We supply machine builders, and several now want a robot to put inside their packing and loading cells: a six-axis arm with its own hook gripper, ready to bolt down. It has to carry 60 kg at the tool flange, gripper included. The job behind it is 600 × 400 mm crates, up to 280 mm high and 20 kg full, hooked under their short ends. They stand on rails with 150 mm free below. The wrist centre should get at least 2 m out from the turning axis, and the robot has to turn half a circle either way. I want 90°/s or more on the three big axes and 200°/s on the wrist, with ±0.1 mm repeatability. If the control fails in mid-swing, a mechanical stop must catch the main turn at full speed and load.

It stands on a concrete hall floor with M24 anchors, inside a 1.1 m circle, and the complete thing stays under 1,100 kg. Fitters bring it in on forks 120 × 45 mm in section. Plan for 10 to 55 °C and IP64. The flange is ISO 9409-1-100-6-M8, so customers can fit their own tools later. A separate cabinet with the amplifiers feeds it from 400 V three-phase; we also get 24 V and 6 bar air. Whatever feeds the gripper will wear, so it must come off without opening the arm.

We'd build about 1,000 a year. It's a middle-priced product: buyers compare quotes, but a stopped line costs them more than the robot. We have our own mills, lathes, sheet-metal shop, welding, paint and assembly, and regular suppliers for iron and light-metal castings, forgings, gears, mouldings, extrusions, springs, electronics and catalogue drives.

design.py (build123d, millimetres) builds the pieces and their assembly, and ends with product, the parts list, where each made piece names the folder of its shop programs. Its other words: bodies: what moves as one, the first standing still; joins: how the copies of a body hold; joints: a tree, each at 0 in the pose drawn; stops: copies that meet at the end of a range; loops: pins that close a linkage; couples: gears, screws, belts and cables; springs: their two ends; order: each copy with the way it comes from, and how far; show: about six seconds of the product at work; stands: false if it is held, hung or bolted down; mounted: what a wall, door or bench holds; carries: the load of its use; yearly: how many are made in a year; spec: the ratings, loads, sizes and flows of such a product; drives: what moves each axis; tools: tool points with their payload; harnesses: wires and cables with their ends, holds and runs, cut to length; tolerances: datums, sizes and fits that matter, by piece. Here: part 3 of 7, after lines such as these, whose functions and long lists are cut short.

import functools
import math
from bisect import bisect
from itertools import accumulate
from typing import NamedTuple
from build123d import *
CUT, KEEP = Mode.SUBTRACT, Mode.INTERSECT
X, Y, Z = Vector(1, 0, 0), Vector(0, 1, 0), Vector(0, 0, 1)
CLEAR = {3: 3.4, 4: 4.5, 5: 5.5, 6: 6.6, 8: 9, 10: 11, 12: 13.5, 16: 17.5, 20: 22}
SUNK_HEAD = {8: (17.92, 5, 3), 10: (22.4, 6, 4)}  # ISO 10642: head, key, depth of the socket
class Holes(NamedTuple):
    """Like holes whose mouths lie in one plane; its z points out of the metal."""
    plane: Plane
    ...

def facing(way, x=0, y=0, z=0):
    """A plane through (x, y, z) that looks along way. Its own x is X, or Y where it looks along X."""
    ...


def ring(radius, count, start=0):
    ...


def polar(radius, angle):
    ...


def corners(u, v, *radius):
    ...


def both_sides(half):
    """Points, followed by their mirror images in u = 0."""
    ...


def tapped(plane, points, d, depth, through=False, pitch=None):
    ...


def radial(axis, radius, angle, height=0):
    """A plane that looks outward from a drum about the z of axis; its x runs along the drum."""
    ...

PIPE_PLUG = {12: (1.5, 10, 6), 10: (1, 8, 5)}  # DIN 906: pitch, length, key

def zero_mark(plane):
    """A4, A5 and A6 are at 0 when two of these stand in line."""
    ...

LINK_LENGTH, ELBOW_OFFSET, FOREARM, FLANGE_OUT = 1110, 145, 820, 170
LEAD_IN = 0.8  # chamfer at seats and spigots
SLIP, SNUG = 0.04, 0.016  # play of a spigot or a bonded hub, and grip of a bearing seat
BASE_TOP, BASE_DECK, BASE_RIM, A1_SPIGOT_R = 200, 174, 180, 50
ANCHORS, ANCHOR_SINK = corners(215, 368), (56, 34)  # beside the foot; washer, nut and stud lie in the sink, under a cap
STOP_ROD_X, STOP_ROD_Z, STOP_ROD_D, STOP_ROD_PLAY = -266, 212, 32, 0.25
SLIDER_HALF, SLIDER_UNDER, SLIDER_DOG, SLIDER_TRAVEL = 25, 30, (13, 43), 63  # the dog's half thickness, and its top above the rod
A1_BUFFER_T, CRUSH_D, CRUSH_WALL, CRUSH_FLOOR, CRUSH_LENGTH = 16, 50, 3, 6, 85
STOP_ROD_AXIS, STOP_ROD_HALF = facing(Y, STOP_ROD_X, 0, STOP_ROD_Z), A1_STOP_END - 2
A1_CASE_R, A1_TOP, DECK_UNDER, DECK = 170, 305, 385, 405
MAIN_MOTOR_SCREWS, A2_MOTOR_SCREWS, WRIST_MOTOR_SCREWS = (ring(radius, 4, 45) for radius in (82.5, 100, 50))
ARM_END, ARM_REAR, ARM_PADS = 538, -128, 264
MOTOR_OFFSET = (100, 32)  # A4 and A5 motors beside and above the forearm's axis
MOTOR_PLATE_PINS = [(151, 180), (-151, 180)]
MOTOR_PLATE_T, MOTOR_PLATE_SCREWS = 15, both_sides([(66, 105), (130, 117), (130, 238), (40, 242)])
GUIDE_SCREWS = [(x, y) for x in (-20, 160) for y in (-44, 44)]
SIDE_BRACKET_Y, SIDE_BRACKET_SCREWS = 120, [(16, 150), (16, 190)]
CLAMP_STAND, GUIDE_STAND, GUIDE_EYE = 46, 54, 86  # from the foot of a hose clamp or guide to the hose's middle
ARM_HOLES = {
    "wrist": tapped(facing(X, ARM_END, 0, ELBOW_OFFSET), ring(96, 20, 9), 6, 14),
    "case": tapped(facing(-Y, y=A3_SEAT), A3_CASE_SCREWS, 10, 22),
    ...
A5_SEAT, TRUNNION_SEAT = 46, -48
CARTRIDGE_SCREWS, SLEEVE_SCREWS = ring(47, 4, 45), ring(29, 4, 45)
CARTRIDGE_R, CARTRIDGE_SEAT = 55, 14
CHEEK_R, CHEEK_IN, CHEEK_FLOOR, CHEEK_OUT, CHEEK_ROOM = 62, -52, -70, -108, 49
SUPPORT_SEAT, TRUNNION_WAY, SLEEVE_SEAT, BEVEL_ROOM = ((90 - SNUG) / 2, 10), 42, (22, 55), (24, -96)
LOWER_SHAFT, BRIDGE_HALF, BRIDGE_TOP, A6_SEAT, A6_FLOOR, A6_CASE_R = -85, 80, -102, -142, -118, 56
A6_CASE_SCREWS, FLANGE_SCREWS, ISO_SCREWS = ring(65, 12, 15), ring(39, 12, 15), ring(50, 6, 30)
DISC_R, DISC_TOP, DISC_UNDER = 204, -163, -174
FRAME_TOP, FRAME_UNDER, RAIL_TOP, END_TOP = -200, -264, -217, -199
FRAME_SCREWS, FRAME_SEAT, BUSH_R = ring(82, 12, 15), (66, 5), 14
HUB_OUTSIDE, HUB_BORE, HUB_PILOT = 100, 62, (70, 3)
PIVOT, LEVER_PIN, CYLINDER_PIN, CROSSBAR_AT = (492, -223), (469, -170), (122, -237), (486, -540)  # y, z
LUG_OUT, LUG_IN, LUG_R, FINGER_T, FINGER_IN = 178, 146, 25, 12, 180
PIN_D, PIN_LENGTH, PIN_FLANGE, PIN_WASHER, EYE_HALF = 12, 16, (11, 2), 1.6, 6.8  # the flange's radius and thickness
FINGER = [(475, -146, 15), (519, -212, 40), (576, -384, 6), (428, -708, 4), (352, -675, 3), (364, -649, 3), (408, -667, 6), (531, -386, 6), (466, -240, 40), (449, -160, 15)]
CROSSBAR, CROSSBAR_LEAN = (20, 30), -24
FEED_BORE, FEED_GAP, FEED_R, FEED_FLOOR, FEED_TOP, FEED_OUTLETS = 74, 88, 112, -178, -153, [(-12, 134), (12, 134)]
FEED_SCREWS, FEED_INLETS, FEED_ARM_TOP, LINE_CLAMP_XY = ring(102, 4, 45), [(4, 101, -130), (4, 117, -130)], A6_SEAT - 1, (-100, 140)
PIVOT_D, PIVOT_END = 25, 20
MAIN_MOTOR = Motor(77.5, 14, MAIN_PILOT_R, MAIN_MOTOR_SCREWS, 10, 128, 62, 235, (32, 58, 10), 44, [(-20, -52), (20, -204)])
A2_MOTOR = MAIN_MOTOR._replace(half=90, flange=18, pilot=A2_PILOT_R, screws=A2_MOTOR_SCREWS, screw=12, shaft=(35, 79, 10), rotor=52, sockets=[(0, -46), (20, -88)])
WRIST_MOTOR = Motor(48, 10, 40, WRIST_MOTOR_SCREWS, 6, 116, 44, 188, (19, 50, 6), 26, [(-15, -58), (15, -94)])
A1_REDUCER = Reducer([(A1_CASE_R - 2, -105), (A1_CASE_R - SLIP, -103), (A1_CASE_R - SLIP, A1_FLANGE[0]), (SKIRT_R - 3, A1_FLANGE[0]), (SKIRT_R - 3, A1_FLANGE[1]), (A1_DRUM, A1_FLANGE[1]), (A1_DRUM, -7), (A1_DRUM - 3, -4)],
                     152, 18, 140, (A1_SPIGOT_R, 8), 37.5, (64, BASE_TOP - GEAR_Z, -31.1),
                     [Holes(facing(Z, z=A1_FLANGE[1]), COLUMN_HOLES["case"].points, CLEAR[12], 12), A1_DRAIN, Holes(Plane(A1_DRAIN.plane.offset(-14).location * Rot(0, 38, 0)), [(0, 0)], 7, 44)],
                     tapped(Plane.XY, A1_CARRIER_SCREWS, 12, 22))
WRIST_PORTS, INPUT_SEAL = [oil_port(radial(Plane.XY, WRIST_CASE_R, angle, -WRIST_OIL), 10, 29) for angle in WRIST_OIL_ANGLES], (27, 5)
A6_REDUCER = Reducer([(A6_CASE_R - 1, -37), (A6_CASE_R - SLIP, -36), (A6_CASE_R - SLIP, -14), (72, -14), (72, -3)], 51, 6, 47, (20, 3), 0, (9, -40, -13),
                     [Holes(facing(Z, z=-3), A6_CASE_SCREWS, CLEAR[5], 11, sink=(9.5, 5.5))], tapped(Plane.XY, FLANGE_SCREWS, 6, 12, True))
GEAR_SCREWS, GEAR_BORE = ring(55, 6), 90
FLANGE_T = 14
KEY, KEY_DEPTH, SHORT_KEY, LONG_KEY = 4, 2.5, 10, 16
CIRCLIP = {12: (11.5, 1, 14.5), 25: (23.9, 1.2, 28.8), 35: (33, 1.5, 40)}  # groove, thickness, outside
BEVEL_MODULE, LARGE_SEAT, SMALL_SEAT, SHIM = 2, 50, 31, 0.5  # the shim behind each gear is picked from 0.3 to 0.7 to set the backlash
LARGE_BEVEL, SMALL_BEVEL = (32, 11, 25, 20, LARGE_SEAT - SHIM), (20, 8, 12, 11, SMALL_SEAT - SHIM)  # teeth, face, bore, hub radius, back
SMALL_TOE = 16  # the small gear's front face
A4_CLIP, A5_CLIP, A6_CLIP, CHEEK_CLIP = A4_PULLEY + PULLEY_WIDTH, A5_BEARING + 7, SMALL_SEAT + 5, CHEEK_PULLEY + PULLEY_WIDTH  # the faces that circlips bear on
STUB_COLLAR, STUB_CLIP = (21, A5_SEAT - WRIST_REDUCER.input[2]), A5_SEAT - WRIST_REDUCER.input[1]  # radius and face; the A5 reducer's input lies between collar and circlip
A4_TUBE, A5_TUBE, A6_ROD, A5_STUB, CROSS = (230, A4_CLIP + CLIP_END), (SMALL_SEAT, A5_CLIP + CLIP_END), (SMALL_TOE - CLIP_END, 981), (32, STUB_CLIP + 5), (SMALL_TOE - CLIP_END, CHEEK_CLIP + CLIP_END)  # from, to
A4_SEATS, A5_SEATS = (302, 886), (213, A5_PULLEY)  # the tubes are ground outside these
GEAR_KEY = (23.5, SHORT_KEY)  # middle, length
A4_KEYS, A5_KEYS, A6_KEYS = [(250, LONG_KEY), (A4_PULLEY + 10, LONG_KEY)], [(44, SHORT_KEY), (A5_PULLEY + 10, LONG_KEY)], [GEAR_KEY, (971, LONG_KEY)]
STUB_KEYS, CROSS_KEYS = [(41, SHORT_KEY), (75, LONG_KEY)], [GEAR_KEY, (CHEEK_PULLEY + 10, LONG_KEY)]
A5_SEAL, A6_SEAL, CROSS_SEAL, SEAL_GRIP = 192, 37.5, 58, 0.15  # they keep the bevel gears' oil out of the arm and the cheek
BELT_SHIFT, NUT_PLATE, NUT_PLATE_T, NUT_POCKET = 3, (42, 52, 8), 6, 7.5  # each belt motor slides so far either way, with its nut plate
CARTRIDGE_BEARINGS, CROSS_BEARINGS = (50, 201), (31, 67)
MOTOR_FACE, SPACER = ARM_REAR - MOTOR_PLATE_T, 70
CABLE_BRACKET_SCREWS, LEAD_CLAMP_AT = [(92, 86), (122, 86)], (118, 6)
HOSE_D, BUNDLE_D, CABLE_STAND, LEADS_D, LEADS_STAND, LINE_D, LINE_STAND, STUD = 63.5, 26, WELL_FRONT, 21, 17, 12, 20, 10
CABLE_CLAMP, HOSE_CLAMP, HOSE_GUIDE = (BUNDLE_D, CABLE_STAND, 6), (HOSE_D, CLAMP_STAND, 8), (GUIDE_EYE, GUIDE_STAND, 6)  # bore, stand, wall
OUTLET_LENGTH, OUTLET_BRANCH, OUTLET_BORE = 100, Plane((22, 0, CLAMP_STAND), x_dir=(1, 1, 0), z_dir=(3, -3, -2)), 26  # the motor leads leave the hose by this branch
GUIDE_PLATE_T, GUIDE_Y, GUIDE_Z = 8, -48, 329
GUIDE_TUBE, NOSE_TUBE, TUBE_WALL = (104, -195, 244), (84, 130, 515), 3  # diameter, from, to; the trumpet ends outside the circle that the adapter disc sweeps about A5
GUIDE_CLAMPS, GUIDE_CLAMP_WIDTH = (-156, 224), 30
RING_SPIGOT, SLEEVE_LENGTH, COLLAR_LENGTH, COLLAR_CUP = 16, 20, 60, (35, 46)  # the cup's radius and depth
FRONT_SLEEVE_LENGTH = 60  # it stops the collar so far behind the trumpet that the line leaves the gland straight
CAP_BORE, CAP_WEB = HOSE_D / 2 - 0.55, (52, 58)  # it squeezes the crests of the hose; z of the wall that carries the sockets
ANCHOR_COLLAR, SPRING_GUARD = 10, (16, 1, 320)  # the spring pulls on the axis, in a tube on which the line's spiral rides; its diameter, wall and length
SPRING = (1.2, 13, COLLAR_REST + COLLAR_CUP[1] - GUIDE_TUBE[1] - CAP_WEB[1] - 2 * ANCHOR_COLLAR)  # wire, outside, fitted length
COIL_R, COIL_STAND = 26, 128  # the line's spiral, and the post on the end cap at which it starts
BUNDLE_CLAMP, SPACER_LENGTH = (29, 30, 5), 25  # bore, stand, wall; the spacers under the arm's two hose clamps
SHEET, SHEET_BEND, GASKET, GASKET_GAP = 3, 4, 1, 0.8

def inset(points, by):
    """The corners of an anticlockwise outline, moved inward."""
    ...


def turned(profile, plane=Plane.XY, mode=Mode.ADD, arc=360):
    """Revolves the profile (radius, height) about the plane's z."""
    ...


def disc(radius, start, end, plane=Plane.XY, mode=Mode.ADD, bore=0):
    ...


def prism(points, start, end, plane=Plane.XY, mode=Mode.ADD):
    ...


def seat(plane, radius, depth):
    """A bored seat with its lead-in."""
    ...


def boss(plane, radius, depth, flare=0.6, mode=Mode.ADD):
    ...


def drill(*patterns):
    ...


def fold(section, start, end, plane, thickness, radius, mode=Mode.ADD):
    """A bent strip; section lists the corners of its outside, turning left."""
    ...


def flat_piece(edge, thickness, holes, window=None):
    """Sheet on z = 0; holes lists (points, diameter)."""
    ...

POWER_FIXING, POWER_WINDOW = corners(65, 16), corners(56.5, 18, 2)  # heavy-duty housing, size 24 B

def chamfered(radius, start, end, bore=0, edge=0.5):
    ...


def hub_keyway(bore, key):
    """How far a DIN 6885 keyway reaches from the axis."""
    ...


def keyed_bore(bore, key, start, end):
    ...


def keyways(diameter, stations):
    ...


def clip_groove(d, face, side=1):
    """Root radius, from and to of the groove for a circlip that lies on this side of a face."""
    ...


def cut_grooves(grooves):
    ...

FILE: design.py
def ground_tube(d, bore, ends, seats):
    """A tube 1 mm over d, ground to k5 at both ends for its bearings and hubs."""
    r = d / 2 + 0.005
    return [(bore / 2, ends[0]), (r - 0.4, ends[0]), (r, ends[0] + 0.7), (r, seats[0]), (d / 2 + 0.5, seats[0]), (d / 2 + 0.5, seats[1]), (r, seats[1]), (r, ends[1] - 0.7), (r - 0.4, ends[1]), (bore / 2, ends[1])]


A4_SHAFT = ground_tube(35, 28, A4_TUBE, A4_SEATS)
THRUST_SEAT = (21 + SLIP) / 2  # of the ball bearing that takes the A6 gear's thrust
A5_SHAFT = [(THRUST_SEAT, A5_TUBE[0]), *ground_tube(25, 18, A5_TUBE, A5_SEATS)[1:], (9, A5_TUBE[1] - 12), (8, A5_TUBE[1] - 12), (8, A6_SEAL + 3), (9, A6_SEAL + 3), (9, A6_CLIP), (THRUST_SEAT, A6_CLIP)]
A6_SHAFT = chamfered(6, *A6_ROD)
A5_STUB_SHAFT = [*chamfered(12.5, *A5_STUB)[:3], (12.5, LARGE_SEAT), (STUB_COLLAR[0], LARGE_SEAT), STUB_COLLAR, (17.5, STUB_COLLAR[1]), *chamfered(17.5, *A5_STUB)[3:]]
CROSS_SHAFT = [*chamfered(6.005, *CROSS)[:3], *chamfered(7.5, CROSS_BEARINGS[0] + 8, CROSS_BEARINGS[1], 6.005), *chamfered(6.005, *CROSS)[3:]]
GEAR_GROOVE, STUB_GROOVE = clip_groove(12, SMALL_TOE, -1), clip_groove(35, STUB_CLIP)
A4_GROOVE, A5_GROOVE, A6_GROOVE, CHEEK_GROOVE = clip_groove(35, A4_CLIP), clip_groove(25, A5_CLIP), clip_groove(12, A6_CLIP), clip_groove(12, CHEEK_CLIP)


def keyed_shaft(profile, *seats, grooves=()):
    with BuildPart() as shaft:
        turned(profile)
        cut_grooves(grooves)
        for diameter, stations in seats:
            keyways(diameter, stations)
    return shaft.part


def make_a4_drive_tube():
    return keyed_shaft(A4_SHAFT, (35, A4_KEYS), grooves=[A4_GROOVE])


def make_a5_drive_tube():
    return keyed_shaft(A5_SHAFT, (25, A5_KEYS), grooves=[A5_GROOVE])


def make_a6_drive_shaft():
    return keyed_shaft(A6_SHAFT, (12, A6_KEYS), grooves=[GEAR_GROOVE, A6_GROOVE])


def make_a5_stub_shaft():
    return keyed_shaft(A5_STUB_SHAFT, (25, STUB_KEYS[:1]), (35, STUB_KEYS[1:]), grooves=[STUB_GROOVE])


def make_cross_shaft():
    return keyed_shaft(CROSS_SHAFT, (12, CROSS_KEYS), grooves=[GEAR_GROOVE, CHEEK_GROOVE])


def bearing_bore(radius, shoulder, stations, width):
    """A sleeve's inside, from its rear to its front, with a bearing seat at each end."""
    front, rear = stations[0], stations[1] + width
    return [(radius + 0.5, rear), (radius, rear - 0.5), (radius, rear - width), (shoulder, rear - width), (shoulder, front + width), (radius, front + width), (radius, front + 0.5), (radius + 0.5, front)]


SLEEVE_R, SLEEVE_END, CARTRIDGE_END = SLEEVE_SEAT[0] - SLIP / 2, CROSS_BEARINGS[1] + 8, CARTRIDGE_BEARINGS[1] + 12
CARTRIDGE = [(28, CARTRIDGE_BEARINGS[0]), (29, CARTRIDGE_BEARINGS[0] + 1), (29, 150), (34, 190), (34, CARTRIDGE_END - 5), (CARTRIDGE_R - 0.5, CARTRIDGE_END - 5), (CARTRIDGE_R - SLIP, CARTRIDGE_END - 4.5),
             (CARTRIDGE_R - SLIP, CARTRIDGE_END), *bearing_bore((47 - SNUG) / 2, 21, CARTRIDGE_BEARINGS, 12)]
SLEEVE_NOSE = [(SLEEVE_R - 0.8, CROSS_BEARINGS[0]), (SLEEVE_R, CROSS_BEARINGS[0] + 0.8)]
O_RING, O_RING_GROOVE = (40, 2), (SLEEVE_SEAT[0] - 1.6, 41.5, 44.2)  # bore, cord; root radius, from, to
TRUNNION = [*SLEEVE_NOSE, (SLEEVE_R, -TRUNNION_SEAT), (34.2, -TRUNNION_SEAT), (35.005, 0.8 - TRUNNION_SEAT), (35.005, -CHEEK_FLOOR), (37.5, -CHEEK_FLOOR), (37.5, SLEEVE_END), *bearing_bore((28 + SLIP) / 2, 12, CROSS_BEARINGS, 8)]
LOWER_SLEEVE = [*SLEEVE_NOSE, (SLEEVE_R, -CHEEK_FLOOR), (35, -CHEEK_FLOOR), (35, SLEEVE_END), *bearing_bore((28 + SLIP) / 2, 12, CROSS_BEARINGS, 8)]
CARTRIDGE_HOLES = Holes(facing(Z, z=CARTRIDGE_END), CARTRIDGE_SCREWS, CLEAR[5], 5)
TRUNNION_HOLES = Holes(facing(Z, z=SLEEVE_END), SLEEVE_SCREWS, CLEAR[5], SLEEVE_END + TRUNNION_SEAT)
SLEEVE_HOLES = TRUNNION_HOLES._replace(depth=SLEEVE_END + CHEEK_FLOOR)


def turned_piece(profile, *holes, grooves=()):
    with BuildPart() as piece:
        turned(profile)
        cut_grooves(grooves)
        drill(*holes)
    return piece.part


def make_stop_slider():
    """Its foot runs just above the trough's floor, which keeps its dog upright"""
    dog, top = SLIDER_DOG
    with BuildPart() as slider:
        prism(both_sides([(SLIDER_HALF, -SLIDER_UNDER), (SLIDER_HALF, SLIDER_HALF), (dog, SLIDER_HALF), (dog, top)]), -SLIDER_HALF, SLIDER_HALF, Plane.YZ)
        seat(facing(Y, y=SLIDER_HALF), (STOP_ROD_D + STOP_ROD_PLAY) / 2, 2 * SLIDER_HALF)
    return slider.part


STOP_ROD = chamfered(STOP_ROD_D / 2, -STOP_ROD_HALF, STOP_ROD_HALF, edge=1)


def make_stop_rod():
    return turned_piece(STOP_ROD)


CRUSH_SLEEVE = [((STOP_ROD_D + STOP_ROD_PLAY) / 2, 0), (CRUSH_D / 2, 0), (CRUSH_D / 2, CRUSH_LENGTH), (CRUSH_D / 2 - CRUSH_WALL, CRUSH_LENGTH), (CRUSH_D / 2 - CRUSH_WALL, CRUSH_FLOOR),
                ((STOP_ROD_D + STOP_ROD_PLAY) / 2, CRUSH_FLOOR)]
CRUSH_GROOVE = (CRUSH_D / 2 - 1.2, 14, 19)  # root radius, from, to: the first fold starts in it


def make_crush_sleeve():
    return turned_piece(CRUSH_SLEEVE, grooves=[CRUSH_GROOVE])


def make_bevel_cartridge():
    return turned_piece(CARTRIDGE, CARTRIDGE_HOLES)


def make_trunnion():
    return turned_piece(TRUNNION, TRUNNION_HOLES, grooves=[O_RING_GROOVE])


def make_lower_sleeve():
    return turned_piece(LOWER_SLEEVE, SLEEVE_HOLES, grooves=[O_RING_GROOVE])


# ISO 9409-1-100-6-M8: six M8 and a pin hole of 8 H7 on a 100 mm circle, centring bore 63 H7
TOOL_FLANGE = [(20.5, 0), *chamfered(62.5, 0, FLANGE_T, edge=1)[1:-1], (32, FLANGE_T), (31.5, FLANGE_T - 0.5), (31.5, FLANGE_T - 6), (20, FLANGE_T - 6), (20, 0.5)]
FLANGE_HOLES = {"carrier": Holes(facing(Z, z=FLANGE_T), FLANGE_SCREWS, CLEAR[6], FLANGE_T, sink=(11, 6.5)), "tool": tapped(facing(Z, z=FLANGE_T), ISO_SCREWS, 8, FLANGE_T, True),
                "pin": Holes(facing(Z, z=FLANGE_T), [(50, 0)], 8, FLANGE_T, "ream")}
FLANGE_MARK = zero_mark(radial(Plane.XY, TOOL_FLANGE[2][0], 0, 4))


def make_tool_flange():
    return turned_piece(TOOL_FLANGE, *FLANGE_HOLES.values(), FLANGE_MARK)


DISC_SPIGOT = FRAME_TOP - 4
ADAPTER = [(20, DISC_SPIGOT), (FRAME_SEAT[0] - LEAD_IN, DISC_SPIGOT), (FRAME_SEAT[0] - SLIP, DISC_SPIGOT + LEAD_IN), (FRAME_SEAT[0] - SLIP, FRAME_TOP), (HUB_OUTSIDE, FRAME_TOP), (HUB_OUTSIDE, -190),
           (112, -190), (124, DISC_UNDER), *chamfered(DISC_R, DISC_UNDER, DISC_TOP, 20, 1.5)[1:]]
ADAPTER_HOLES = {"flange": Holes(facing(-Z, z=DISC_SPIGOT), ISO_SCREWS, CLEAR[8], -FLANGE_OUT - DISC_SPIGOT), "pin": Holes(facing(-Z, z=DISC_SPIGOT), [(50, 0)], 7.98, -FLANGE_OUT - DISC_SPIGOT, "ream"),
                 "frame": tapped(facing(-Z, z=FRAME_TOP), FRAME_SCREWS, 10, FEED_FLOOR - FRAME_TOP, True),
                 "rotor": tapped(facing(Z, z=FEED_FLOOR), FEED_SCREWS, 4, 7), "outlets": Holes(facing(Z, z=DISC_TOP), FEED_OUTLETS, 14, DISC_TOP - DISC_UNDER),
                 "eyes": tapped(facing(Z, z=DISC_TOP), ring(190, 2, -40), 10, DISC_TOP - DISC_UNDER, True)}  # for lifting the gripper; plugged
DISC_RECESS, DISC_PILOT, DISC_GROOVE = 64, (31.45, 5), (FEED_BORE - 2, FEED_R + 0.5)


def make_adapter_disc():
    (r, high), floor = DISC_PILOT, -FLANGE_OUT
    with BuildPart() as adapter:
        turned(ADAPTER)
        turned([(0, DISC_TOP), (0, floor + high), (r, floor + high), (r, floor), (DISC_RECESS, floor), (DISC_RECESS, DISC_TOP)], mode=CUT)
        disc(DISC_GROOVE[1], FEED_FLOOR, DISC_TOP, mode=CUT, bore=DISC_GROOVE[0])
        drill(*ADAPTER_HOLES.values())
    return adapter.part


WRIST_MOTORS_AT = [(MOTOR_OFFSET[0], ELBOW_OFFSET + MOTOR_OFFSET[1]), (-MOTOR_OFFSET[0], ELBOW_OFFSET + MOTOR_OFFSET[1]), (0, ELBOW_OFFSET)]  # y, z for A4, A5, A6
MOTOR_PLATE = [(-160, 108, 26), (60, 74, 60), (140, 74, 12), (160, 112, 26), (160, 248, 26), (0, 256, 200), (-160, 248, 26)]
MOTOR_PLATE_HOLES = {
    "arm": Holes(facing(X, ARM_REAR), MOTOR_PLATE_SCREWS, CLEAR[6], MOTOR_PLATE_T),
    "pins": Holes(facing(X, ARM_REAR), MOTOR_PLATE_PINS, 6.03, MOTOR_PLATE_T, "ream"),
    "motors": tapped(facing(X, ARM_REAR), [(u, ELBOW_OFFSET + v) for u, v in WRIST_MOTOR_SCREWS] + CABLE_BRACKET_SCREWS, 6, MOTOR_PLATE_T, True),
}
SPACER_SPIGOT, PLATE_BORE = (30, 3), (37 + SLIP / 2) / 2  # the A5 tube's bearing slides in this bore as the arm grows warm


def slotted(y, z, half_y, half_z, radius):
    """The room for a shape that slides with a belt motor."""
    return [(y + u, z + v, r) for u, v, r in corners(half_y + BELT_SHIFT, half_z, radius)]


PILOT_SLOTS = [slotted(y, z, *[WRIST_MOTOR.pilot + 0.1] * 3) for y, z in WRIST_MOTORS_AT[:2]]
SCREW_SLOTS = [slotted(y + u, z + v, *[CLEAR[6] / 2] * 3) for y, z in WRIST_MOTORS_AT[:2] for u, v in WRIST_MOTOR_SCREWS]
NUT_POCKETS = [slotted(y, z, *(size + 0.3 for size in NUT_PLATE)) for y, z in WRIST_MOTORS_AT[:2]]
NUT_PLATE_HOLES = tapped(facing(Z, z=NUT_PLATE_T), WRIST_MOTOR_SCREWS, 6, NUT_PLATE_T, True)


def make_motor_plate():
    with BuildPart() as plate:
        prism(MOTOR_PLATE, MOTOR_FACE, ARM_REAR, Plane.YZ)
        for slot in PILOT_SLOTS + SCREW_SLOTS:
            prism(slot, MOTOR_FACE, ARM_REAR, Plane.YZ, CUT)
        for pocket in NUT_POCKETS:
            prism(pocket, ARM_REAR - NUT_POCKET, ARM_REAR, Plane.YZ, CUT)
        seat(facing(X, ARM_REAR, 0, ELBOW_OFFSET), PLATE_BORE, MOTOR_PLATE_T)
        seat(facing(-X, MOTOR_FACE, 0, ELBOW_OFFSET), SPACER_SPIGOT[0], SPACER_SPIGOT[1] + 0.5)
        drill(*MOTOR_PLATE_HOLES.values())
    return plate.part


def make_nut_plate():
    """It lies captive between the motor plate and the arm's rim, and the motor's pulley passes through it"""
    with BuildPart() as plate:
        add(flat_piece(corners(*NUT_PLATE), NUT_PLATE_T, [([(0, 0)], 68)]))
        drill(NUT_PLATE_HOLES)
    return plate.part


SPACER_EDGE, SPACER_BORE = corners(WRIST_MOTOR.half, WRIST_MOTOR.half, 12), 25
SPACER_HOLES = Holes(facing(Z, z=SPACER), WRIST_MOTOR_SCREWS, 7, SPACER)
SPACER_PORT = tapped(facing(Y, 0, WRIST_MOTOR.half, 39), [(0, 0)], 8, WRIST_MOTOR.half - SPACER_BORE, True)  # the key reaches the coupling's rear screw through it

def make_motor_spacer():
    """Holds the A6 motor off the plate, round its coupling"""
    with BuildPart() as spacer:
        prism(SPACER_EDGE, 0, SPACER)
        disc(SPACER_SPIGOT[0] - SLIP / 2, -SPACER_SPIGOT[1], 0)
        disc(SPACER_BORE, -SPACER_SPIGOT[1], SPACER, mode=CUT)
        seat(facing(Z, z=SPACER), WRIST_MOTOR.pilot, SPACER_SPIGOT[1] + 1)
        drill(SPACER_HOLES, SPACER_PORT)
    return spacer.part


SIDE_BRACKET_X, SIDE_BRACKET_END = -24, 30
SIDE_BRACKET = [(SIDE_BRACKET_Y, 134), (134, 134, 2), (134, 84, 6), (148, 58, 6), (218, 190, 8), (166, 228, 30), (134, 234, 3), (134, 206, 2), (SIDE_BRACKET_Y, 206)]  # y, z
TIE_SLOTS = [[(y + u + v / 2, z + v, r) for u, v, r in corners(3, 14, 2)] for y, z in ((156, 112), (184, 164))]
DEFLECTOR, DEFLECTOR_SCREWS = [(136, 196, 4), (170, 196, 6), (154, 292, 6), (116, 286, 6), (116, 262, 6), (136, 232, 10)], [(144, 221), (159, 208)]  # y, z
CABLE_BRACKET_Y, GUARD = 201, (-40, -28, 24)  # the flange's front end, and z from and to
CABLE_BRACKET = [(78, 98, 6), (78, 30, 20), (112, GUARD[1], 20), (CABLE_BRACKET_Y, GUARD[1]), (CABLE_BRACKET_Y, GUARD[2]), (172, GUARD[2], 12), (134, 70, 12), (134, 98, 6)]
MOTOR_GUARD, GUARD_SCREWS = [(-186, -34, 8), (8, -34, 5), (4, 26, 5), (-194, 42, 8), (-220, 12, 8)], [(-120, -2), (-58, -2)]  # x, z


def make_hose_deflector():
    return flat_piece(DEFLECTOR, SHEET, [(DEFLECTOR_SCREWS, CLEAR[6])])


def make_motor_guard():
    return flat_piece(MOTOR_GUARD, SHEET, [(GUARD_SCREWS, CLEAR[6])])


def make_side_bracket():
    """Keeps the hose off the belt box and the A3 motor."""
    with BuildPart() as bracket:
        fold([(SIDE_BRACKET_X, 220), (SIDE_BRACKET_X, SIDE_BRACKET_Y), (SIDE_BRACKET_END, SIDE_BRACKET_Y)], 50, 290, Plane.XY, SHEET, SHEET_BEND)
        prism(SIDE_BRACKET, -40, 40, Plane.YZ, KEEP)
        for slot in TIE_SLOTS:
            prism(slot, -40, 0, Plane.YZ, CUT)
        drill(Holes(facing(-Y, y=SIDE_BRACKET_Y), SIDE_BRACKET_SCREWS, CLEAR[6], SHEET), Holes(facing(X, SIDE_BRACKET_X + SHEET), DEFLECTOR_SCREWS, CLEAR[6], SHEET))
    return bracket.part


def make_cable_bracket():
    """Carries the motor leads, and the guard of the A3 motor."""
    with BuildPart() as bracket:
        fold([(GUARD[0], CABLE_BRACKET_Y), (MOTOR_FACE - SHEET, CABLE_BRACKET_Y), (MOTOR_FACE - SHEET, 60)], -50, 110, Plane.XY, SHEET, SHEET_BEND)
        prism(CABLE_BRACKET, -160, 10, Plane.YZ, KEEP)
        drill(Holes(facing(X, MOTOR_FACE), [*CABLE_BRACKET_SCREWS, LEAD_CLAMP_AT], CLEAR[6], SHEET), Holes(facing(-Y, y=CABLE_BRACKET_Y - SHEET), GUARD_SCREWS, CLEAR[6], SHEET))
    return bracket.part


GUIDE_FOOT = GUIDE_Z - ARM_PADS - GUIDE_PLATE_T
GUIDE_CLAMP_HOLES = {"foot": tapped(facing(-Y, 0, -GUIDE_FOOT, GUIDE_CLAMP_WIDTH / 2), [(-38, 0), (38, 0)], 6, 14), "jaw": Holes(facing(X, 26, 70, GUIDE_CLAMP_WIDTH / 2), [(0, 0)], CLEAR[6], 25),
                     "thread": tapped(facing(-X, -26, 70, GUIDE_CLAMP_WIDTH / 2), [(0, 0)], 6, 25, True)}
GUIDE_CLAMP = both_sides([(50, -GUIDE_FOOT, 4), (66, -26, 60), (66, 28, 60), (26, 62, 8), (26, 80, 4)])
GUIDE_CLAMP_SLIT = 3


def make_guide_plate():
    clamps = [(x, GUIDE_Y + u) for x in GUIDE_CLAMPS for u, _ in GUIDE_CLAMP_HOLES["foot"].points]
    edge = [(-178, -104, 8), (256, -104, 8), (256, 68, 8), (-112, 68, 8), (-178, 20, 8)]
    return flat_piece(edge, GUIDE_PLATE_T, [(GUIDE_SCREWS, CLEAR[8]), (clamps, 7)], [(10, -20, 10), (130, -20, 10), (130, 44, 10), (10, 44, 10)])


def make_guide_clamp():
    with BuildPart() as clamp:
        prism(GUIDE_CLAMP, 0, GUIDE_CLAMP_WIDTH)
        seat(facing(Z, z=GUIDE_CLAMP_WIDTH), GUIDE_TUBE[0] / 2, GUIDE_CLAMP_WIDTH)
        prism(both_sides([(GUIDE_CLAMP_SLIT / 2, 0), (GUIDE_CLAMP_SLIT / 2, 90)]), 0, GUIDE_CLAMP_WIDTH, mode=CUT)
        drill(*GUIDE_CLAMP_HOLES.values())
    return clamp.part


def tube(d, wall, length):
    with BuildPart() as piece:
        disc(d / 2, 0, length, bore=d / 2 - wall)
    return piece.part


GUIDE_TUBE_HOLES = [Holes(radial(Plane.XY, GUIDE_TUBE[0] / 2, angle, RING_SPIGOT / 2), [(0, 0)], CLEAR[5], TUBE_WALL) for angle in (0, 180)]


def make_guide_tube():
    with BuildPart() as guide:
        add(tube(GUIDE_TUBE[0], TUBE_WALL, GUIDE_TUBE[2] - GUIDE_TUBE[1]))
        drill(*GUIDE_TUBE_HOLES)
    return guide.part


def make_nose_tube():
    return tube(NOSE_TUBE[0], TUBE_WALL, NOSE_TUBE[2] - NOSE_TUBE[1])


def make_spring_guard():
    return tube(*SPRING_GUARD)


def make_return_spring():
    wire, outside, length = SPRING
    return tube(outside, wire, length)


GUIDE_BORE, NOSE_SEAT, HOSE_WAY = GUIDE_TUBE[0] / 2 - TUBE_WALL, NOSE_TUBE[0] / 2 + 0.1, NOSE_TUBE[0] / 2 - TUBE_WALL
TUBE_PLUG = [(GUIDE_BORE - 1, -RING_SPIGOT), (GUIDE_BORE - 0.1, 1 - RING_SPIGOT), (GUIDE_BORE - 0.1, 0), (GUIDE_TUBE[0] / 2 - 0.2, 0), (GUIDE_TUBE[0] / 2 - 0.2, 5), (47, 10)]
GUIDE_RING = [(NOSE_SEAT, -RING_SPIGOT), *TUBE_PLUG, (NOSE_SEAT + 1, 10), (NOSE_SEAT, 9)]
END_CAP = [(0, -CAP_WEB[1]), (35, -CAP_WEB[1]), (36, 1 - CAP_WEB[1]), (36, -RING_SPIGOT), *((r - 0.4, z) for r, z in TUBE_PLUG[:3]), *TUBE_PLUG[3:],  # it slides into the raw tube
           (CAP_BORE + 2, 10), (CAP_BORE, 6), (CAP_BORE, -CAP_WEB[0]), (0, -CAP_WEB[0])]
CAP_SCREWS = [tapped(radial(Plane.XY, GUIDE_BORE, angle, -RING_SPIGOT / 2), [(0, 0)], 5, 9) for angle in (0, 180)]
CAP_PORTS = tapped(facing(-Z, z=-CAP_WEB[1]), [(-15, -14), (15, -14)], 16, CAP_WEB[1] - CAP_WEB[0], True, 1.5)
CAP_ANCHOR, CAP_POST = (CAP_PORTS._replace(points=[(0, y)], d=d, pitch=None) for y, d in ((0, 4), (COIL_R, 6)))
# The collar's gland grips the gripper's line. The wrist draws the collar along the nose tube against the spring, as far as the front sleeve, and the spiral behind it follows
COLLAR_THREAD = tapped(facing(Z, z=COLLAR_LENGTH), [(0, -20)], 20, COLLAR_LENGTH - COLLAR_CUP[1], True, 1.5)
COLLAR_ANCHOR, THROAT = tapped(facing(-Z, z=COLLAR_CUP[1]), [(0, 0)], 4, COLLAR_THREAD.depth, True), 35
HOSE_COLLAR = [(0, COLLAR_CUP[1]), COLLAR_CUP, (COLLAR_CUP[0], 6), (COLLAR_CUP[0] + 1, 0), *chamfered(HOSE_WAY - 0.4, 0, COLLAR_LENGTH)[1:]]
STOP_SLEEVE, FRONT_SLEEVE = chamfered(HOSE_WAY - 0.1, 0, SLEEVE_LENGTH, 36), chamfered(HOSE_WAY - 0.4, 0, FRONT_SLEEVE_LENGTH, 36)
TRUMPET = [(NOSE_SEAT + 1, -18), (47, -18), (48, -17), (48, 6, 20), (68, 27), (68, 34, 3), (57, 34, 8), (THROAT, 13, 24), (THROAT, 0), (NOSE_SEAT, 0), (NOSE_SEAT, -17)]
TRUMPET_SCREWS = [tapped(radial(Plane.XY, TRUMPET[2][0], angle, -9), [(0, 0)], 6, 6.5, True) for angle in (130, 160)]  # their tips bear on the nose tube


def make_guide_ring():
    return turned_piece(GUIDE_RING)


def make_end_cap():
    """The hose ends in it, and the gripper's line plugs into its other side."""
    return turned_piece(END_CAP, *CAP_SCREWS, CAP_PORTS, CAP_ANCHOR, CAP_POST)


def make_hose_collar():
    return turned_piece(HOSE_COLLAR, COLLAR_THREAD, COLLAR_ANCHOR)


def make_stop_sleeve():
    return turned_piece(STOP_SLEEVE)


def make_front_sleeve():
    return turned_piece(FRONT_SLEEVE)


def make_trumpet():
    return turned_piece(TRUMPET, *TRUMPET_SCREWS)


CROSSBAR_SCREWS = [(0, 8), (0, -8)]
FINGER_HOLES = {"pivot": Holes(facing(Z, z=FINGER_T), [PIVOT], PIVOT_END, FINGER_T, "ream"), "lever": Holes(facing(Z, z=FINGER_T), [LEVER_PIN], 8.2, FINGER_T),
                "spare": Holes(facing(Z, z=FINGER_T), [(512, -275)], 12, FINGER_T),
                "crossbar": Holes(facing(Z, *CROSSBAR_AT, FINGER_T), [polar(v, 90 + CROSSBAR_LEAN) for _, v in CROSSBAR_SCREWS], CLEAR[5], FINGER_T)}
CROSSBAR_HOLES = [tapped(facing(way).offset(FINGER_IN), CROSSBAR_SCREWS, 5, 12) for way in (Z, -Z)]


def make_finger():
    with BuildPart() as finger:
        prism(FINGER, 0, FINGER_T)
        drill(*FINGER_HOLES.values())
    return finger.part


def make_crossbar():
    with BuildPart() as bar:
        Box(*CROSSBAR, 2 * FINGER_IN)
        drill(*CROSSBAR_HOLES)
    return bar.part


PIVOT_HALF = FINGER_IN + FINGER_T - 0.5
PIVOT_TIP = [((PIVOT_D - 0.06) / 2, FINGER_IN - 0.5), (PIVOT_D / 2 - 0.5, FINGER_IN), ((PIVOT_END - SLIP) / 2, FINGER_IN), *chamfered((PIVOT_END - SLIP) / 2, 0, PIVOT_HALF)[3:]]
PIVOT_SHAFT = [(r, -z) for r, z in PIVOT_TIP[::-1]] + PIVOT_TIP
PIVOT_HOLES = [tapped(facing(way).offset(PIVOT_HALF), [(0, 0)], 8, 16) for way in (Z, -Z)]
PIVOT_CAP = [(4.5, 0), (18, 0), (18, 5), (16, 7), (9.2, 7), (4.5, 2.3)]
SLEEVE_PIN = [(4.1, 0), (PIN_FLANGE[0], 0), PIN_FLANGE, ((PIN_D - SLIP) / 2, PIN_FLANGE[1]), *chamfered((PIN_D - SLIP) / 2, 0, PIN_LENGTH, 4.1, 0.3)[3:]]


def make_cylinder_pin():
    """A screw through it draws its flange onto the frame or the finger, so that the screw takes no bending"""
    return turned_piece(SLEEVE_PIN)


def make_pivot_shaft():
    return turned_piece(PIVOT_SHAFT, *PIVOT_HOLES)


def make_pivot_cap():
    return turned_piece(PIVOT_CAP)


# ---------------------------------------------------------------- bought pieces

HEAD = {3: (5.5, 2.5), 4: (7, 3), 5: (8.5, 4), 6: (10, 5), 8: (13, 6), 10: (16, 8), 12: (18, 10), 16: (24, 14)}  # ISO 4762: head, key


def hexagon(flats, start, end, mode=Mode.ADD):
    prism(ring(flats / math.sqrt(3), 6), start, end, mode=mode)


def shank(d, length):
    return [(0, -length), (d / 2 - min(0.12 * d, 0.6), -length), (d / 2, min(0.12 * d, 0.6) - length)]


def socket_screw(profile, key, depth):
    with BuildPart() as screw:
        turned(profile)
        hexagon(key, profile[-1][1] - depth, profile[-1][1], CUT)
    return screw.part


@functools.cache
def cap_screw(d, length):
    head, key = HEAD[d]
    return socket_screw([*shank(d, length), (d / 2, 0), (head / 2, 0), (head / 2, 0.9 * d), (head / 2 - 0.1 * d, d), (0, d)], key, 0.55 * d)


@functools.cache
def button_screw(length, d=5):
    r, high, key = {5: (4.75, 2.75, 3), 8: (7, 4.4, 5)}[d]  # ISO 7380
    return socket_screw([*shank(d, length), (d / 2, 0), (r, 0), (r, 0.4), (0.72 * d, 0.8 * high, 2), (0.38 * d, high), (0, high)], key, 0.36 * d)


@functools.cache
def sunk_screw(d, length):
    head, key, depth = SUNK_HEAD[d]
    return socket_screw([*shank(d, length), (d / 2, (d - head) / 2), (head / 2, 0), (0, 0)], key, depth)


def make_oil_plug():
    return socket_screw([*shank(16, 12), (8, 0), (10.5, 0), (10.5, 3), (0, 3)], 8, 7)


def pipe_plug(d):
    _, length, key = PIPE_PLUG[d]
    return set_screw(d, length, key)


def set_screw(d, length, key):
    return socket_screw([*shank(d, length), (d / 2, 0), (0, 0)], key, 0.46 * d)


def make_hole_plug():
    return socket_screw([*shank(10, 8), (5, 0), (8, 0), (8, 3, 1), (0, 3)], 5, 4)


def hex_piece(flats, height, profile, mode=Mode.ADD):
    with BuildPart() as piece:
        hexagon(flats, 0, height)
        turned(profile, mode=mode)
    return piece.part


def make_foot_bolt():
    return hex_piece(30, 12.5, [*shank(20, 65), (10, 0), (0, 0)])


def make_lead_clamp_nut():
    return hex_piece(10, 5.2, [(0, 0), (3, 0), (3, 5.2), (0, 5.2)], CUT)


def make_lock_nut():
    with BuildPart() as nut:
        hexagon(13, 0, 6.8)
        turned([(0, 6.8), (6.1, 6.8), (6.1, 8.3), (5.2, 9.2), (0, 9.2)])
        disc(4, 0, 9.2, mode=CUT)
    return nut.part


def make_gauge_cartridge():
    """It guides the zeroing pin."""
    with BuildPart() as cartridge:
        add(hex_piece(14, 4, [*shank(10, 8), (5, 4), (6, 4), (6, 10, 1.5), (0, 10)]))
        disc(3, -8, 10, mode=CUT)
    return cartridge.part


def make_cable_gland():
    with BuildPart() as gland:
        hexagon(15, 0, 3.5)
        turned([(0, -8), (6, -8), (6, 5.5), (8.4, 5.5), (8.4, 16), (6, 22), (0, 22)])
        disc(2.8, -8, 22, mode=CUT)
    return gland.part


def panel_socket(d, barrel, out):
    return hex_piece(d + 4, 4, [(0, -12), (d / 2, -12), (d / 2, 4), (barrel / 2, 4), (barrel / 2, out), (barrel / 2 - 2, out), (barrel / 2 - 2, 6), (0, 6)])


def make_earth_stud():
    return hex_piece(13, 5.3, [*shank(8, 12), (4, 0), (0, 0)])


def make_power_socket():
    with BuildPart() as socket:
        prism(corners(70, 21.5, 4), 0, 4)
        prism(corners(60, 21.5, 4), 4, 28)
        prism(inset(POWER_WINDOW, 0.5), -12, 0)
        prism(POWER_WINDOW, 14, 28, mode=CUT)
        drill(Holes(facing(Z, z=4), POWER_FIXING, CLEAR[4], 4))
    return socket.part


def dowel(d, length):
    return turned_piece(chamfered(d / 2, 0, length))


def diamond_pin(d, length, seated):
    """Its upper half is relieved along X, toward the round pin, so that their distance may stray by 0.4 mm."""
    with BuildPart() as pin:
        add(dowel(d - 0.15, length))
        turned(chamfered((d - SLIP) / 2, 0, seated))
        for side in (1, -1):
            prism([(side * u * d / 16, v * d / 16) for u, v in ((4.5, 0), (1, -9), (9, -9), (9, 9), (1, 9))], seated, length, mode=CUT)
    return pin.part


def buffer(d, height, stud=(10, 14)):
    return turned_piece([*shank(*stud), (stud[0] / 2, 0), (d / 2, 0), (d / 2, height, d / 9), (0, height)])


def make_spring_anchor():
    """The spring's hook goes through its eye"""
    collar, eye = SPRING_GUARD[0] / 2 - SPRING_GUARD[1] - 0.15, SPRING[1] / 2 - SPRING[0]
    return turned_piece([*shank(4, 12), (2, 0), (collar, 0), (collar, ANCHOR_COLLAR), (eye, ANCHOR_COLLAR), (eye, ANCHOR_COLLAR + 8, 2), (0, ANCHOR_COLLAR + 8)],
                        Holes(facing(X, eye, 0, ANCHOR_COLLAR + 4), [(0, 0)], 5, 2 * eye))


def make_line_gland():
    with BuildPart() as gland:
        hexagon(24, 0, 4)
        turned([(0, -9), (10, -9), (10, 8), (13, 8), (13, 20), (9, 27), (0, 27)])
        disc(LINE_D / 2, -9, 27, mode=CUT)
    return gland.part


def make_spiral_clamp():
    """Takes the spiral's pull off the plugs; the line runs along X"""
    with BuildPart() as clamp:
        turned([*shank(6, 6), (3, 0), (5, 0), (5, COIL_STAND), (0, COIL_STAND)])
        disc(LINE_D / 2 + 2.5, -7, 7, facing(X, z=COIL_STAND))
        disc(LINE_D / 2, -7, 7, facing(X, z=COIL_STAND), CUT)
    return clamp.part


def make_window_plug():
    grip = ARM_HOLES["windows"].d / 2 + 0.3
    return turned_piece([(0, 0), (grip - 3, 0), (grip - 3, -8), (grip - 1, -8), (grip, -6), (grip, 0), (grip + 2.5, 0), (grip + 2.5, 2), (0, 2)])


def make_anchor_cap():
    grip = ANCHOR_SINK[0] / 2 + 0.3
    return turned_piece([(0, -2.5), (grip - 3, -2.5), (grip - 3, -12), (grip - 1, -12), (grip, -10), (grip, 0), (0, 0)])


def parallel_key(length):
    with BuildPart() as key:
        prism(corners(KEY / 2, length / 2, KEY / 2), -KEY_DEPTH, KEY - KEY_DEPTH, facing(X))
    return key.part


def circlip(d):
    """Without its lugs"""
    root, thickness, outside = CIRCLIP[d]
    with BuildPart() as clip:
        turned([(root / 2, 0), (outside / 2, 0), (outside / 2, thickness), (root / 2, thickness)], arc=335)
    return clip.part


def make_o_ring():
    with BuildPart() as o_ring:
        Torus(sum(O_RING) / 2, O_RING[1] / 2)
    return o_ring.part


def inner_ring(bore, outside, width):
    wall = 0.16 * (outside - bore)
    return tube(bore + 2 * wall, wall, width)


def outer_ring(bore, outside, width):
    return tube(outside, 0.34 * (outside - bore) - 0.03, width)


def make_pivot_bush():
    return turned_piece([(PIVOT_D / 2, -30), (13.5, -30), (14.015, -29), (14.015, 0), (17.5, 0), (17.5, 1.5), (PIVOT_D / 2, 1.5)])


def latch(bore, stand, wall):
    """The thread of the screw that closes a hinged clamp."""
    return tapped(facing(Y, 0, 9, stand + bore / 2 + wall + 8), [(0, 0)], 6, 18, True)


def stud_clamp(bore, stand, wall):
    """A hinged ring on an M10 stud, closed by the screw on its top; the ring's axis is X."""
    outside = bore / 2 + wall
    with BuildPart() as clamp:
        turned([*shank(10, STUD), (5, 0), (10, 0), (10, stand - 2), (0, stand - 2)])
        turned(chamfered(outside, -13, 13, edge=2), facing(X, z=stand))
        prism(corners(10, 9, 3), stand, stand + outside + 15)
        drill(latch(bore, stand, wall))
        disc(bore / 2, -14, 14, facing(X, z=stand), CUT)
    return clamp.part


def make_blanking_plug():
    """It fills a hose clamp that isn't in use."""
    r = HOSE_D / 2
    return turned_piece([(0, -13), (r - 1, -13), (r, -12), (r, 13), (r + 3, 13), (r + 3, 17, 2), (0, 17)])


SPACER_THREAD = tapped(facing(Z, z=SPACER_LENGTH), [(0, 0)], 10, 13)


def make_clamp_spacer():
    with BuildPart() as spacer:
        add(hex_piece(19, SPACER_LENGTH, [*shank(10, STUD), (5, 0), (0, 0)]))
        drill(SPACER_THREAD)
    return spacer.part


def make_hose_outlet():
    """A two-shell Y-piece on the stud of a hose clamp."""
    along = facing(X, z=CLAMP_STAND)
    with BuildPart() as outlet:
        add(stud_clamp(*HOSE_CLAMP))
        disc(HOSE_D / 2 + 7, 0, OUTLET_LENGTH - 10, along)
        disc(OUTLET_BORE / 2 + 9, 0, OUTLET_LENGTH, OUTLET_BRANCH)
        turned([(0, -14), (HOSE_D / 2, -14), (HOSE_D / 2, 13), (HOSE_D / 2 + 3, 16), (HOSE_D / 2 + 3, OUTLET_LENGTH), (0, OUTLET_LENGTH)], along, CUT)
        turned([(0, 0), (OUTLET_BORE / 2 + 6, 0), (OUTLET_BORE / 2 + 6, OUTLET_LENGTH - 26), (OUTLET_BORE / 2, OUTLET_LENGTH - 16), (OUTLET_BORE / 2, OUTLET_LENGTH), (0, OUTLET_LENGTH)], OUTLET_BRANCH, CUT)
    return outlet.part


def make_line_clamp():
    """Its mouths are flared all round, so that the line doesn't kink whichever way the wrist pulls it"""
    bore, outside = LINE_D / 2, LINE_STAND - 2
    flare = (outside - bore) / 2
    with BuildPart() as clamp:
        turned([*shank(6, 8), (3, 0), (8, 0), (8, 8), (0, 8)])
        turned([(bore + flare + u, v, r) for u, v, r in corners(flare, flare + 4, flare)], facing(X, z=LINE_STAND))
    return clamp.part


def block_clamp(bore, stand, stud, half):
    """A two-part block on a stud; the cable runs along X."""
    with BuildPart() as clamp:
        turned([*shank(stud, STUD), (stud / 2, 0), (0, 0)])
        prism(corners(*half, 3), 0, stand + half[1])
        disc(bore / 2, -half[0], half[0], facing(X, z=stand), CUT)
    return clamp.part


def motor_stations(m):
    """z of the front bearing, the rotor's two ends, the rear bearing, the brake and the resolver."""
    return -m.flange - 2, -m.flange - 4, -m.body, -m.body - 14, -m.body - 0.62 * (m.length - m.body), 6 - m.length


def motor_housing(m):
    front, _, rear, bearing, brake, resolver = motor_stations(m)
    notch = m.screws[0][0] - 1.15 * m.screw
    with BuildPart() as housing:
        prism(corners(m.half, m.half, 0.3 * m.half), -m.body, 0)
        prism(corners(m.tail_half, m.tail_half, 4), 13 - m.length, -m.body)
        chamfer(housing.faces().sort_by(Axis.Z)[0].edges(), 3)
        turned([(0, -m.length), (0.7 * m.tail_half, -m.length), (0.8 * m.tail_half, 13 - m.length), (0, 13 - m.length)])
        turned(chamfered(m.pilot - SLIP / 2, -1, 3))
        corner = prism([(notch, notch, m.screw), (100, notch), (100, 100), (notch, 100)], 13 - m.length, -m.flange, mode=Mode.PRIVATE)
        add([corner.rotate(Axis.Z, 90 * k) for k in range(4)], mode=CUT)
        flute = prism([(m.tail_half + u, v, 2) for u, v in corners(2.5, 0.68 * m.tail_half)], 30 - m.length, -m.body - 8, mode=Mode.PRIVATE)  # between the ribs of the brake's case
        seam = prism([(m.tail_half + u, v) for u, v in corners(1.5, m.tail_half)], 22.5 - m.length, 24 - m.length, mode=Mode.PRIVATE)  # of the end cover
        add([cut.rotate(Axis.Z, 90 * k) for cut in (flute, seam) for k in range(4)], mode=CUT)
        for y, z in m.sockets:
            if z < -m.body:
                boss(facing(X, m.half, y, z), 14, m.half - m.tail_half + 4, 0.1)
        inside = min(0.76 * m.tail_half, notch - 1)
        for x, y in corners(inside, inside):
            add(cap_screw(min(5, m.screw // 2), 8).moved(facing(-Z, x, y, 13 - m.length).location))
        r = m.shaft[0] / 2
        turned([(0, 4), (r + 0.3, 4), (r + 0.3, front + 12), (r + 12, front + 12), (r + 12, front), (m.rotor + 0.6, front), (m.rotor + 0.6, rear - 2), (r + 12, rear - 2), (r + 12, bearing), (m.rotor + 6, bearing),
                (m.rotor + 6, brake), (r + 14, brake), (r + 14, resolver), (0, resolver)], mode=CUT)
        drill(Holes(Plane.XY, m.screws, m.screw + 1, m.flange), motor_socket_holes(m))
    return housing.part


def motor_socket_holes(m):
    return tapped(facing(X, m.half), m.sockets, 16, 7, pitch=1.5)


SHAFT_END, A2_SHAFT_END = (tapped(facing(Z, z=m.shaft[1]), [(0, 0)], 12, 28) for m in (MAIN_MOTOR, A2_MOTOR))  # DIN 332 DR
END_WEB = 16  # of the A2 and A3 input gears, under their screw


def motor_rotor(m, *holes):
    _, front, rear, _, _, resolver = motor_stations(m)
    d, length, key = m.shaft
    with BuildPart() as rotor:
        turned(chamfered(d / 2, resolver + 1, length, edge=1))
        disc(m.rotor, rear, front)
        disc(d / 2 + 2, rear - 1.9, front + 1.9)
        prism(corners(key / 2, 15, key / 2), 0, hub_keyway(d, key) - 0.3, facing(X, z=length - 17))
        drill(*holes)
    return rotor.part


def motor_bearing(m):
    return tube(m.shaft[0] + 24, 11.98, 12)


def motor_brake(m):
    _, _, _, bearing, brake, _ = motor_stations(m)
    return tube(2 * m.rotor + 12, m.rotor + 5.7 - m.shaft[0] / 2, bearing - brake)


def motor_resolver(m):
    _, _, _, _, brake, resolver = motor_stations(m)
    return tube(m.shaft[0] + 28, 13.7, brake - resolver)


M23, M40 = (23, 20, 28, 12), (40, 25, 36, 16)  # an angled socket's thread, the height and the reach of its mouth, and its depth


def angled_socket(d, high, out, deep):
    r = d / 2
    with BuildPart() as socket:
        turned([*shank(16, 6), (8, 0), (r + 1, 0), (r + 1, high + r + 1.5, 6), (0, high + r + 1.5)])
        disc(r, 0, out, facing(X, z=high))
        disc(r - 2, out - deep, out, facing(X, z=high), CUT, bore=r - 3.5)
    return socket.part


def gear_room(g):
    """z from and to between a reducer's two main bearings."""
    return g.case[0][1] + 1.5 * g.race + 0.5, g.case[-1][1] - 1.5 * g.race


def bearing_stations(g):
    low, high = gear_room(g)
    return low - g.race, high


def seal_station(g):
    return g.case[-1][1] - g.race / 2


def drive_pins(g):
    inner, outer = g.input[0], g.bore - g.race
    return ring((inner + outer) / 2, 8), min(0.22 * (outer - inner), 0.11 * (inner + outer))


def oil_ways(g):
    """Through the back of the case and of the carrier, between the drive pins."""
    spots, pin = drive_pins(g)
    return Holes(facing(-Z, z=g.case[0][1]), ring(spots[0][0], 4, 22.5), round(pin + 2), gear_room(g)[0] - g.case[0][1] - 0.5)


def reducer_case(g):
    low, high = gear_room(g)
    pins = g.bore - g.race / 2  # the ring of pins is drawn as a plain bore
    rear, wall, lip = g.case[0][1], g.case[0][1] + g.race / 4, g.input[0] + 0.1
    seal, deep = INPUT_SEAL
    back = [(seal + 3, wall), (seal + 3, rear + deep + 1), (lip + 1.4, rear + deep + 1), (lip + 1.4, rear + deep), (seal, rear + deep), (seal, rear)] if g.closed else [(lip, wall), (lip, rear)]
    return turned_piece([*g.case, (g.bore, g.case[-1][1]), (g.bore, high), (pins, high), (pins, low), (g.bore, low), (g.bore, wall), *back], *g.case_holes, *[oil_ways(g)] * (not g.closed))


def reducer_carrier(g):
    (low, high), (spots, pin) = gear_room(g), drive_pins(g)
    journal, lip, (pilot, pilot_high) = g.bore - g.race - 0.02, g.bore - g.race / 2 - 0.02, g.spigot
    with BuildPart() as carrier:
        turned([(g.hollow, high), (journal, high), (journal, high + g.race + 0.02), (lip, high + g.race + 0.02), (lip, g.case[-1][1] + 1), (g.flange, g.case[-1][1] + 1), (g.flange, 0),
                (pilot - SLIP / 2, 0), (pilot - SLIP / 2, pilot_high - 0.8), (pilot - 0.8, pilot_high), (g.hollow, pilot_high)])
        turned([(g.input[0] + 0.05, low - 1.25 * g.race), (lip, low - 1.25 * g.race), (lip, low - g.race - 0.02), (journal, low - g.race - 0.02), (journal, low), (g.input[0] + 0.05, low)])
        drill(g.carrier_holes)
        if g.closed:
            seal, deep = INPUT_SEAL
            disc(seal + 4, g.input[1], g.input[1] + deep + 2, mode=CUT)
            disc(seal, g.input[2] - deep, pilot_high, mode=CUT)
        else:
            drill(oil_ways(g))
        with Locations(*[(x, y, (low + high) / 2) for x, y in spots]):
            Cylinder(pin, high - low)
    return carrier.part


def reducer_discs(g):
    """The two cycloid discs, half a turn apart, with the ring between them; without their lobes and their orbit"""
    (low, high), (spots, pin) = gear_room(g), drive_pins(g)
    middle, throw = (low + high) / 2, g.race / 12
    with BuildPart() as discs:
        for x, start, end in ((throw, low + 0.1, middle - 1), (-throw, middle + 1, high - 0.1)):
            disc(g.bore - g.race / 2 - throw - 0.2, start, end, facing(Z, x))
        disc(g.input[0] + 6, middle - 1, middle + 1)
        drill(Holes(facing(Z, z=high), spots, 2 * (pin + throw), high - low), Holes(facing(Z, z=high), [(0, 0)], 2 * g.input[0] + 4.2, high - low))
    return discs.part


def reducer_bearing(g):
    return tube(2 * g.bore, g.race, g.race)


def shaft_seal(shaft, bore, high):
    """A radial seal whose lip presses on the shaft."""
    return turned_piece([(shaft + 0.2 * high, 0), (bore, 0), (bore, high), (shaft + 0.2 * high, high), (shaft - 0.12 * high, 0.6 * high), (shaft - 0.12 * high, 0.4 * high)])


def reducer_seal(g):
    return shaft_seal(g.bore - g.race / 2, g.bore, g.race / 2)


def reducer_input(g, bore, key, start, end, *holes):
    with BuildPart() as shaft:
        disc(*g.input)
        keyed_bore(bore, key, start, end)
        drill(*holes)
    return shaft.part


def input_gear(g, m, mouth, floor, tip):
    """It sits keyed on its motor's shaft, drawn home by a screw from its tip; without its teeth"""
    d, _, key = m.shaft
    screw = Holes(facing(Z * (tip - floor), z=tip), [(0, 0)], CLEAR[12], abs(tip - floor), sink=(20, abs(tip - floor) - END_WEB))
    return reducer_input(g, d + SLIP / 2, key, *sorted((mouth, floor)), screw)


A1_INPUT_HOLES = tapped(facing(-Z, z=A1_REDUCER.input[1]), GEAR_SCREWS, 6, 12)


def make_a1_input():
    (r, start, end), cams = A1_REDUCER.input, gear_room(A1_REDUCER)[0] + 0.1
    return turned_piece([(39, start - 10), (GEAR_BORE / 2 - 1, start - 10), (GEAR_BORE / 2 - SLIP / 2, start - 9), (GEAR_BORE / 2 - SLIP / 2, start), (r, start), (r, cams), (r + 2, cams), (r + 2, end),
                         (39, end)], A1_INPUT_HOLES)


CABLE_TUBE = (75, 2.5, DECK - BASE_TOP + A1_REDUCER.spigot[1])
CABLE_TUBE_WALL = chamfered((CABLE_TUBE[0] - SLIP) / 2, 0, CABLE_TUBE[2], CABLE_TUBE[0] / 2 - CABLE_TUBE[1], 0.8)


def make_cable_tube():
    return turned_piece(CABLE_TUBE_WALL)


def make_tube_grommet():
    """Keeps the harness off the cable tube's edges; it turns freely in them"""
    outside = CABLE_TUBE[0] / 2
    spigot, mouth = outside - CABLE_TUBE[1] - 0.15, outside - 5
    return turned_piece([(mouth, -12), (spigot - 1, -12), (spigot, -10), (spigot, 0), (outside + 1, 0), (outside + 1, 4), (mouth, 4, 4)])


def make_a6_input():
    end = LOWER_SHAFT + FLANGE_OUT - FLANGE_T + A6_REDUCER.input[2]
    return keyed_shaft([*chamfered(6.005, CROSS[0], end)[:3], (6.005, SMALL_SEAT), (A6_REDUCER.input[0], SMALL_SEAT), (A6_REDUCER.input[0], end), (0, end)], (12, [GEAR_KEY]), grooves=[GEAR_GROOVE])


def hub_screw(hub, bore, z):
    """The thread of a set screw, square to the hub's key."""
    return tapped(facing(-Y, 0, -hub, z), [(0, 0)], 5, hub - bore / 2, True)


MOTOR_HUB = 17
GEAR_SCREW, PULLEY_SCREW = hub_screw(LARGE_BEVEL[3], LARGE_BEVEL[2], 44.5), hub_screw(MOTOR_HUB, WRIST_MOTOR.shaft[0], -6)
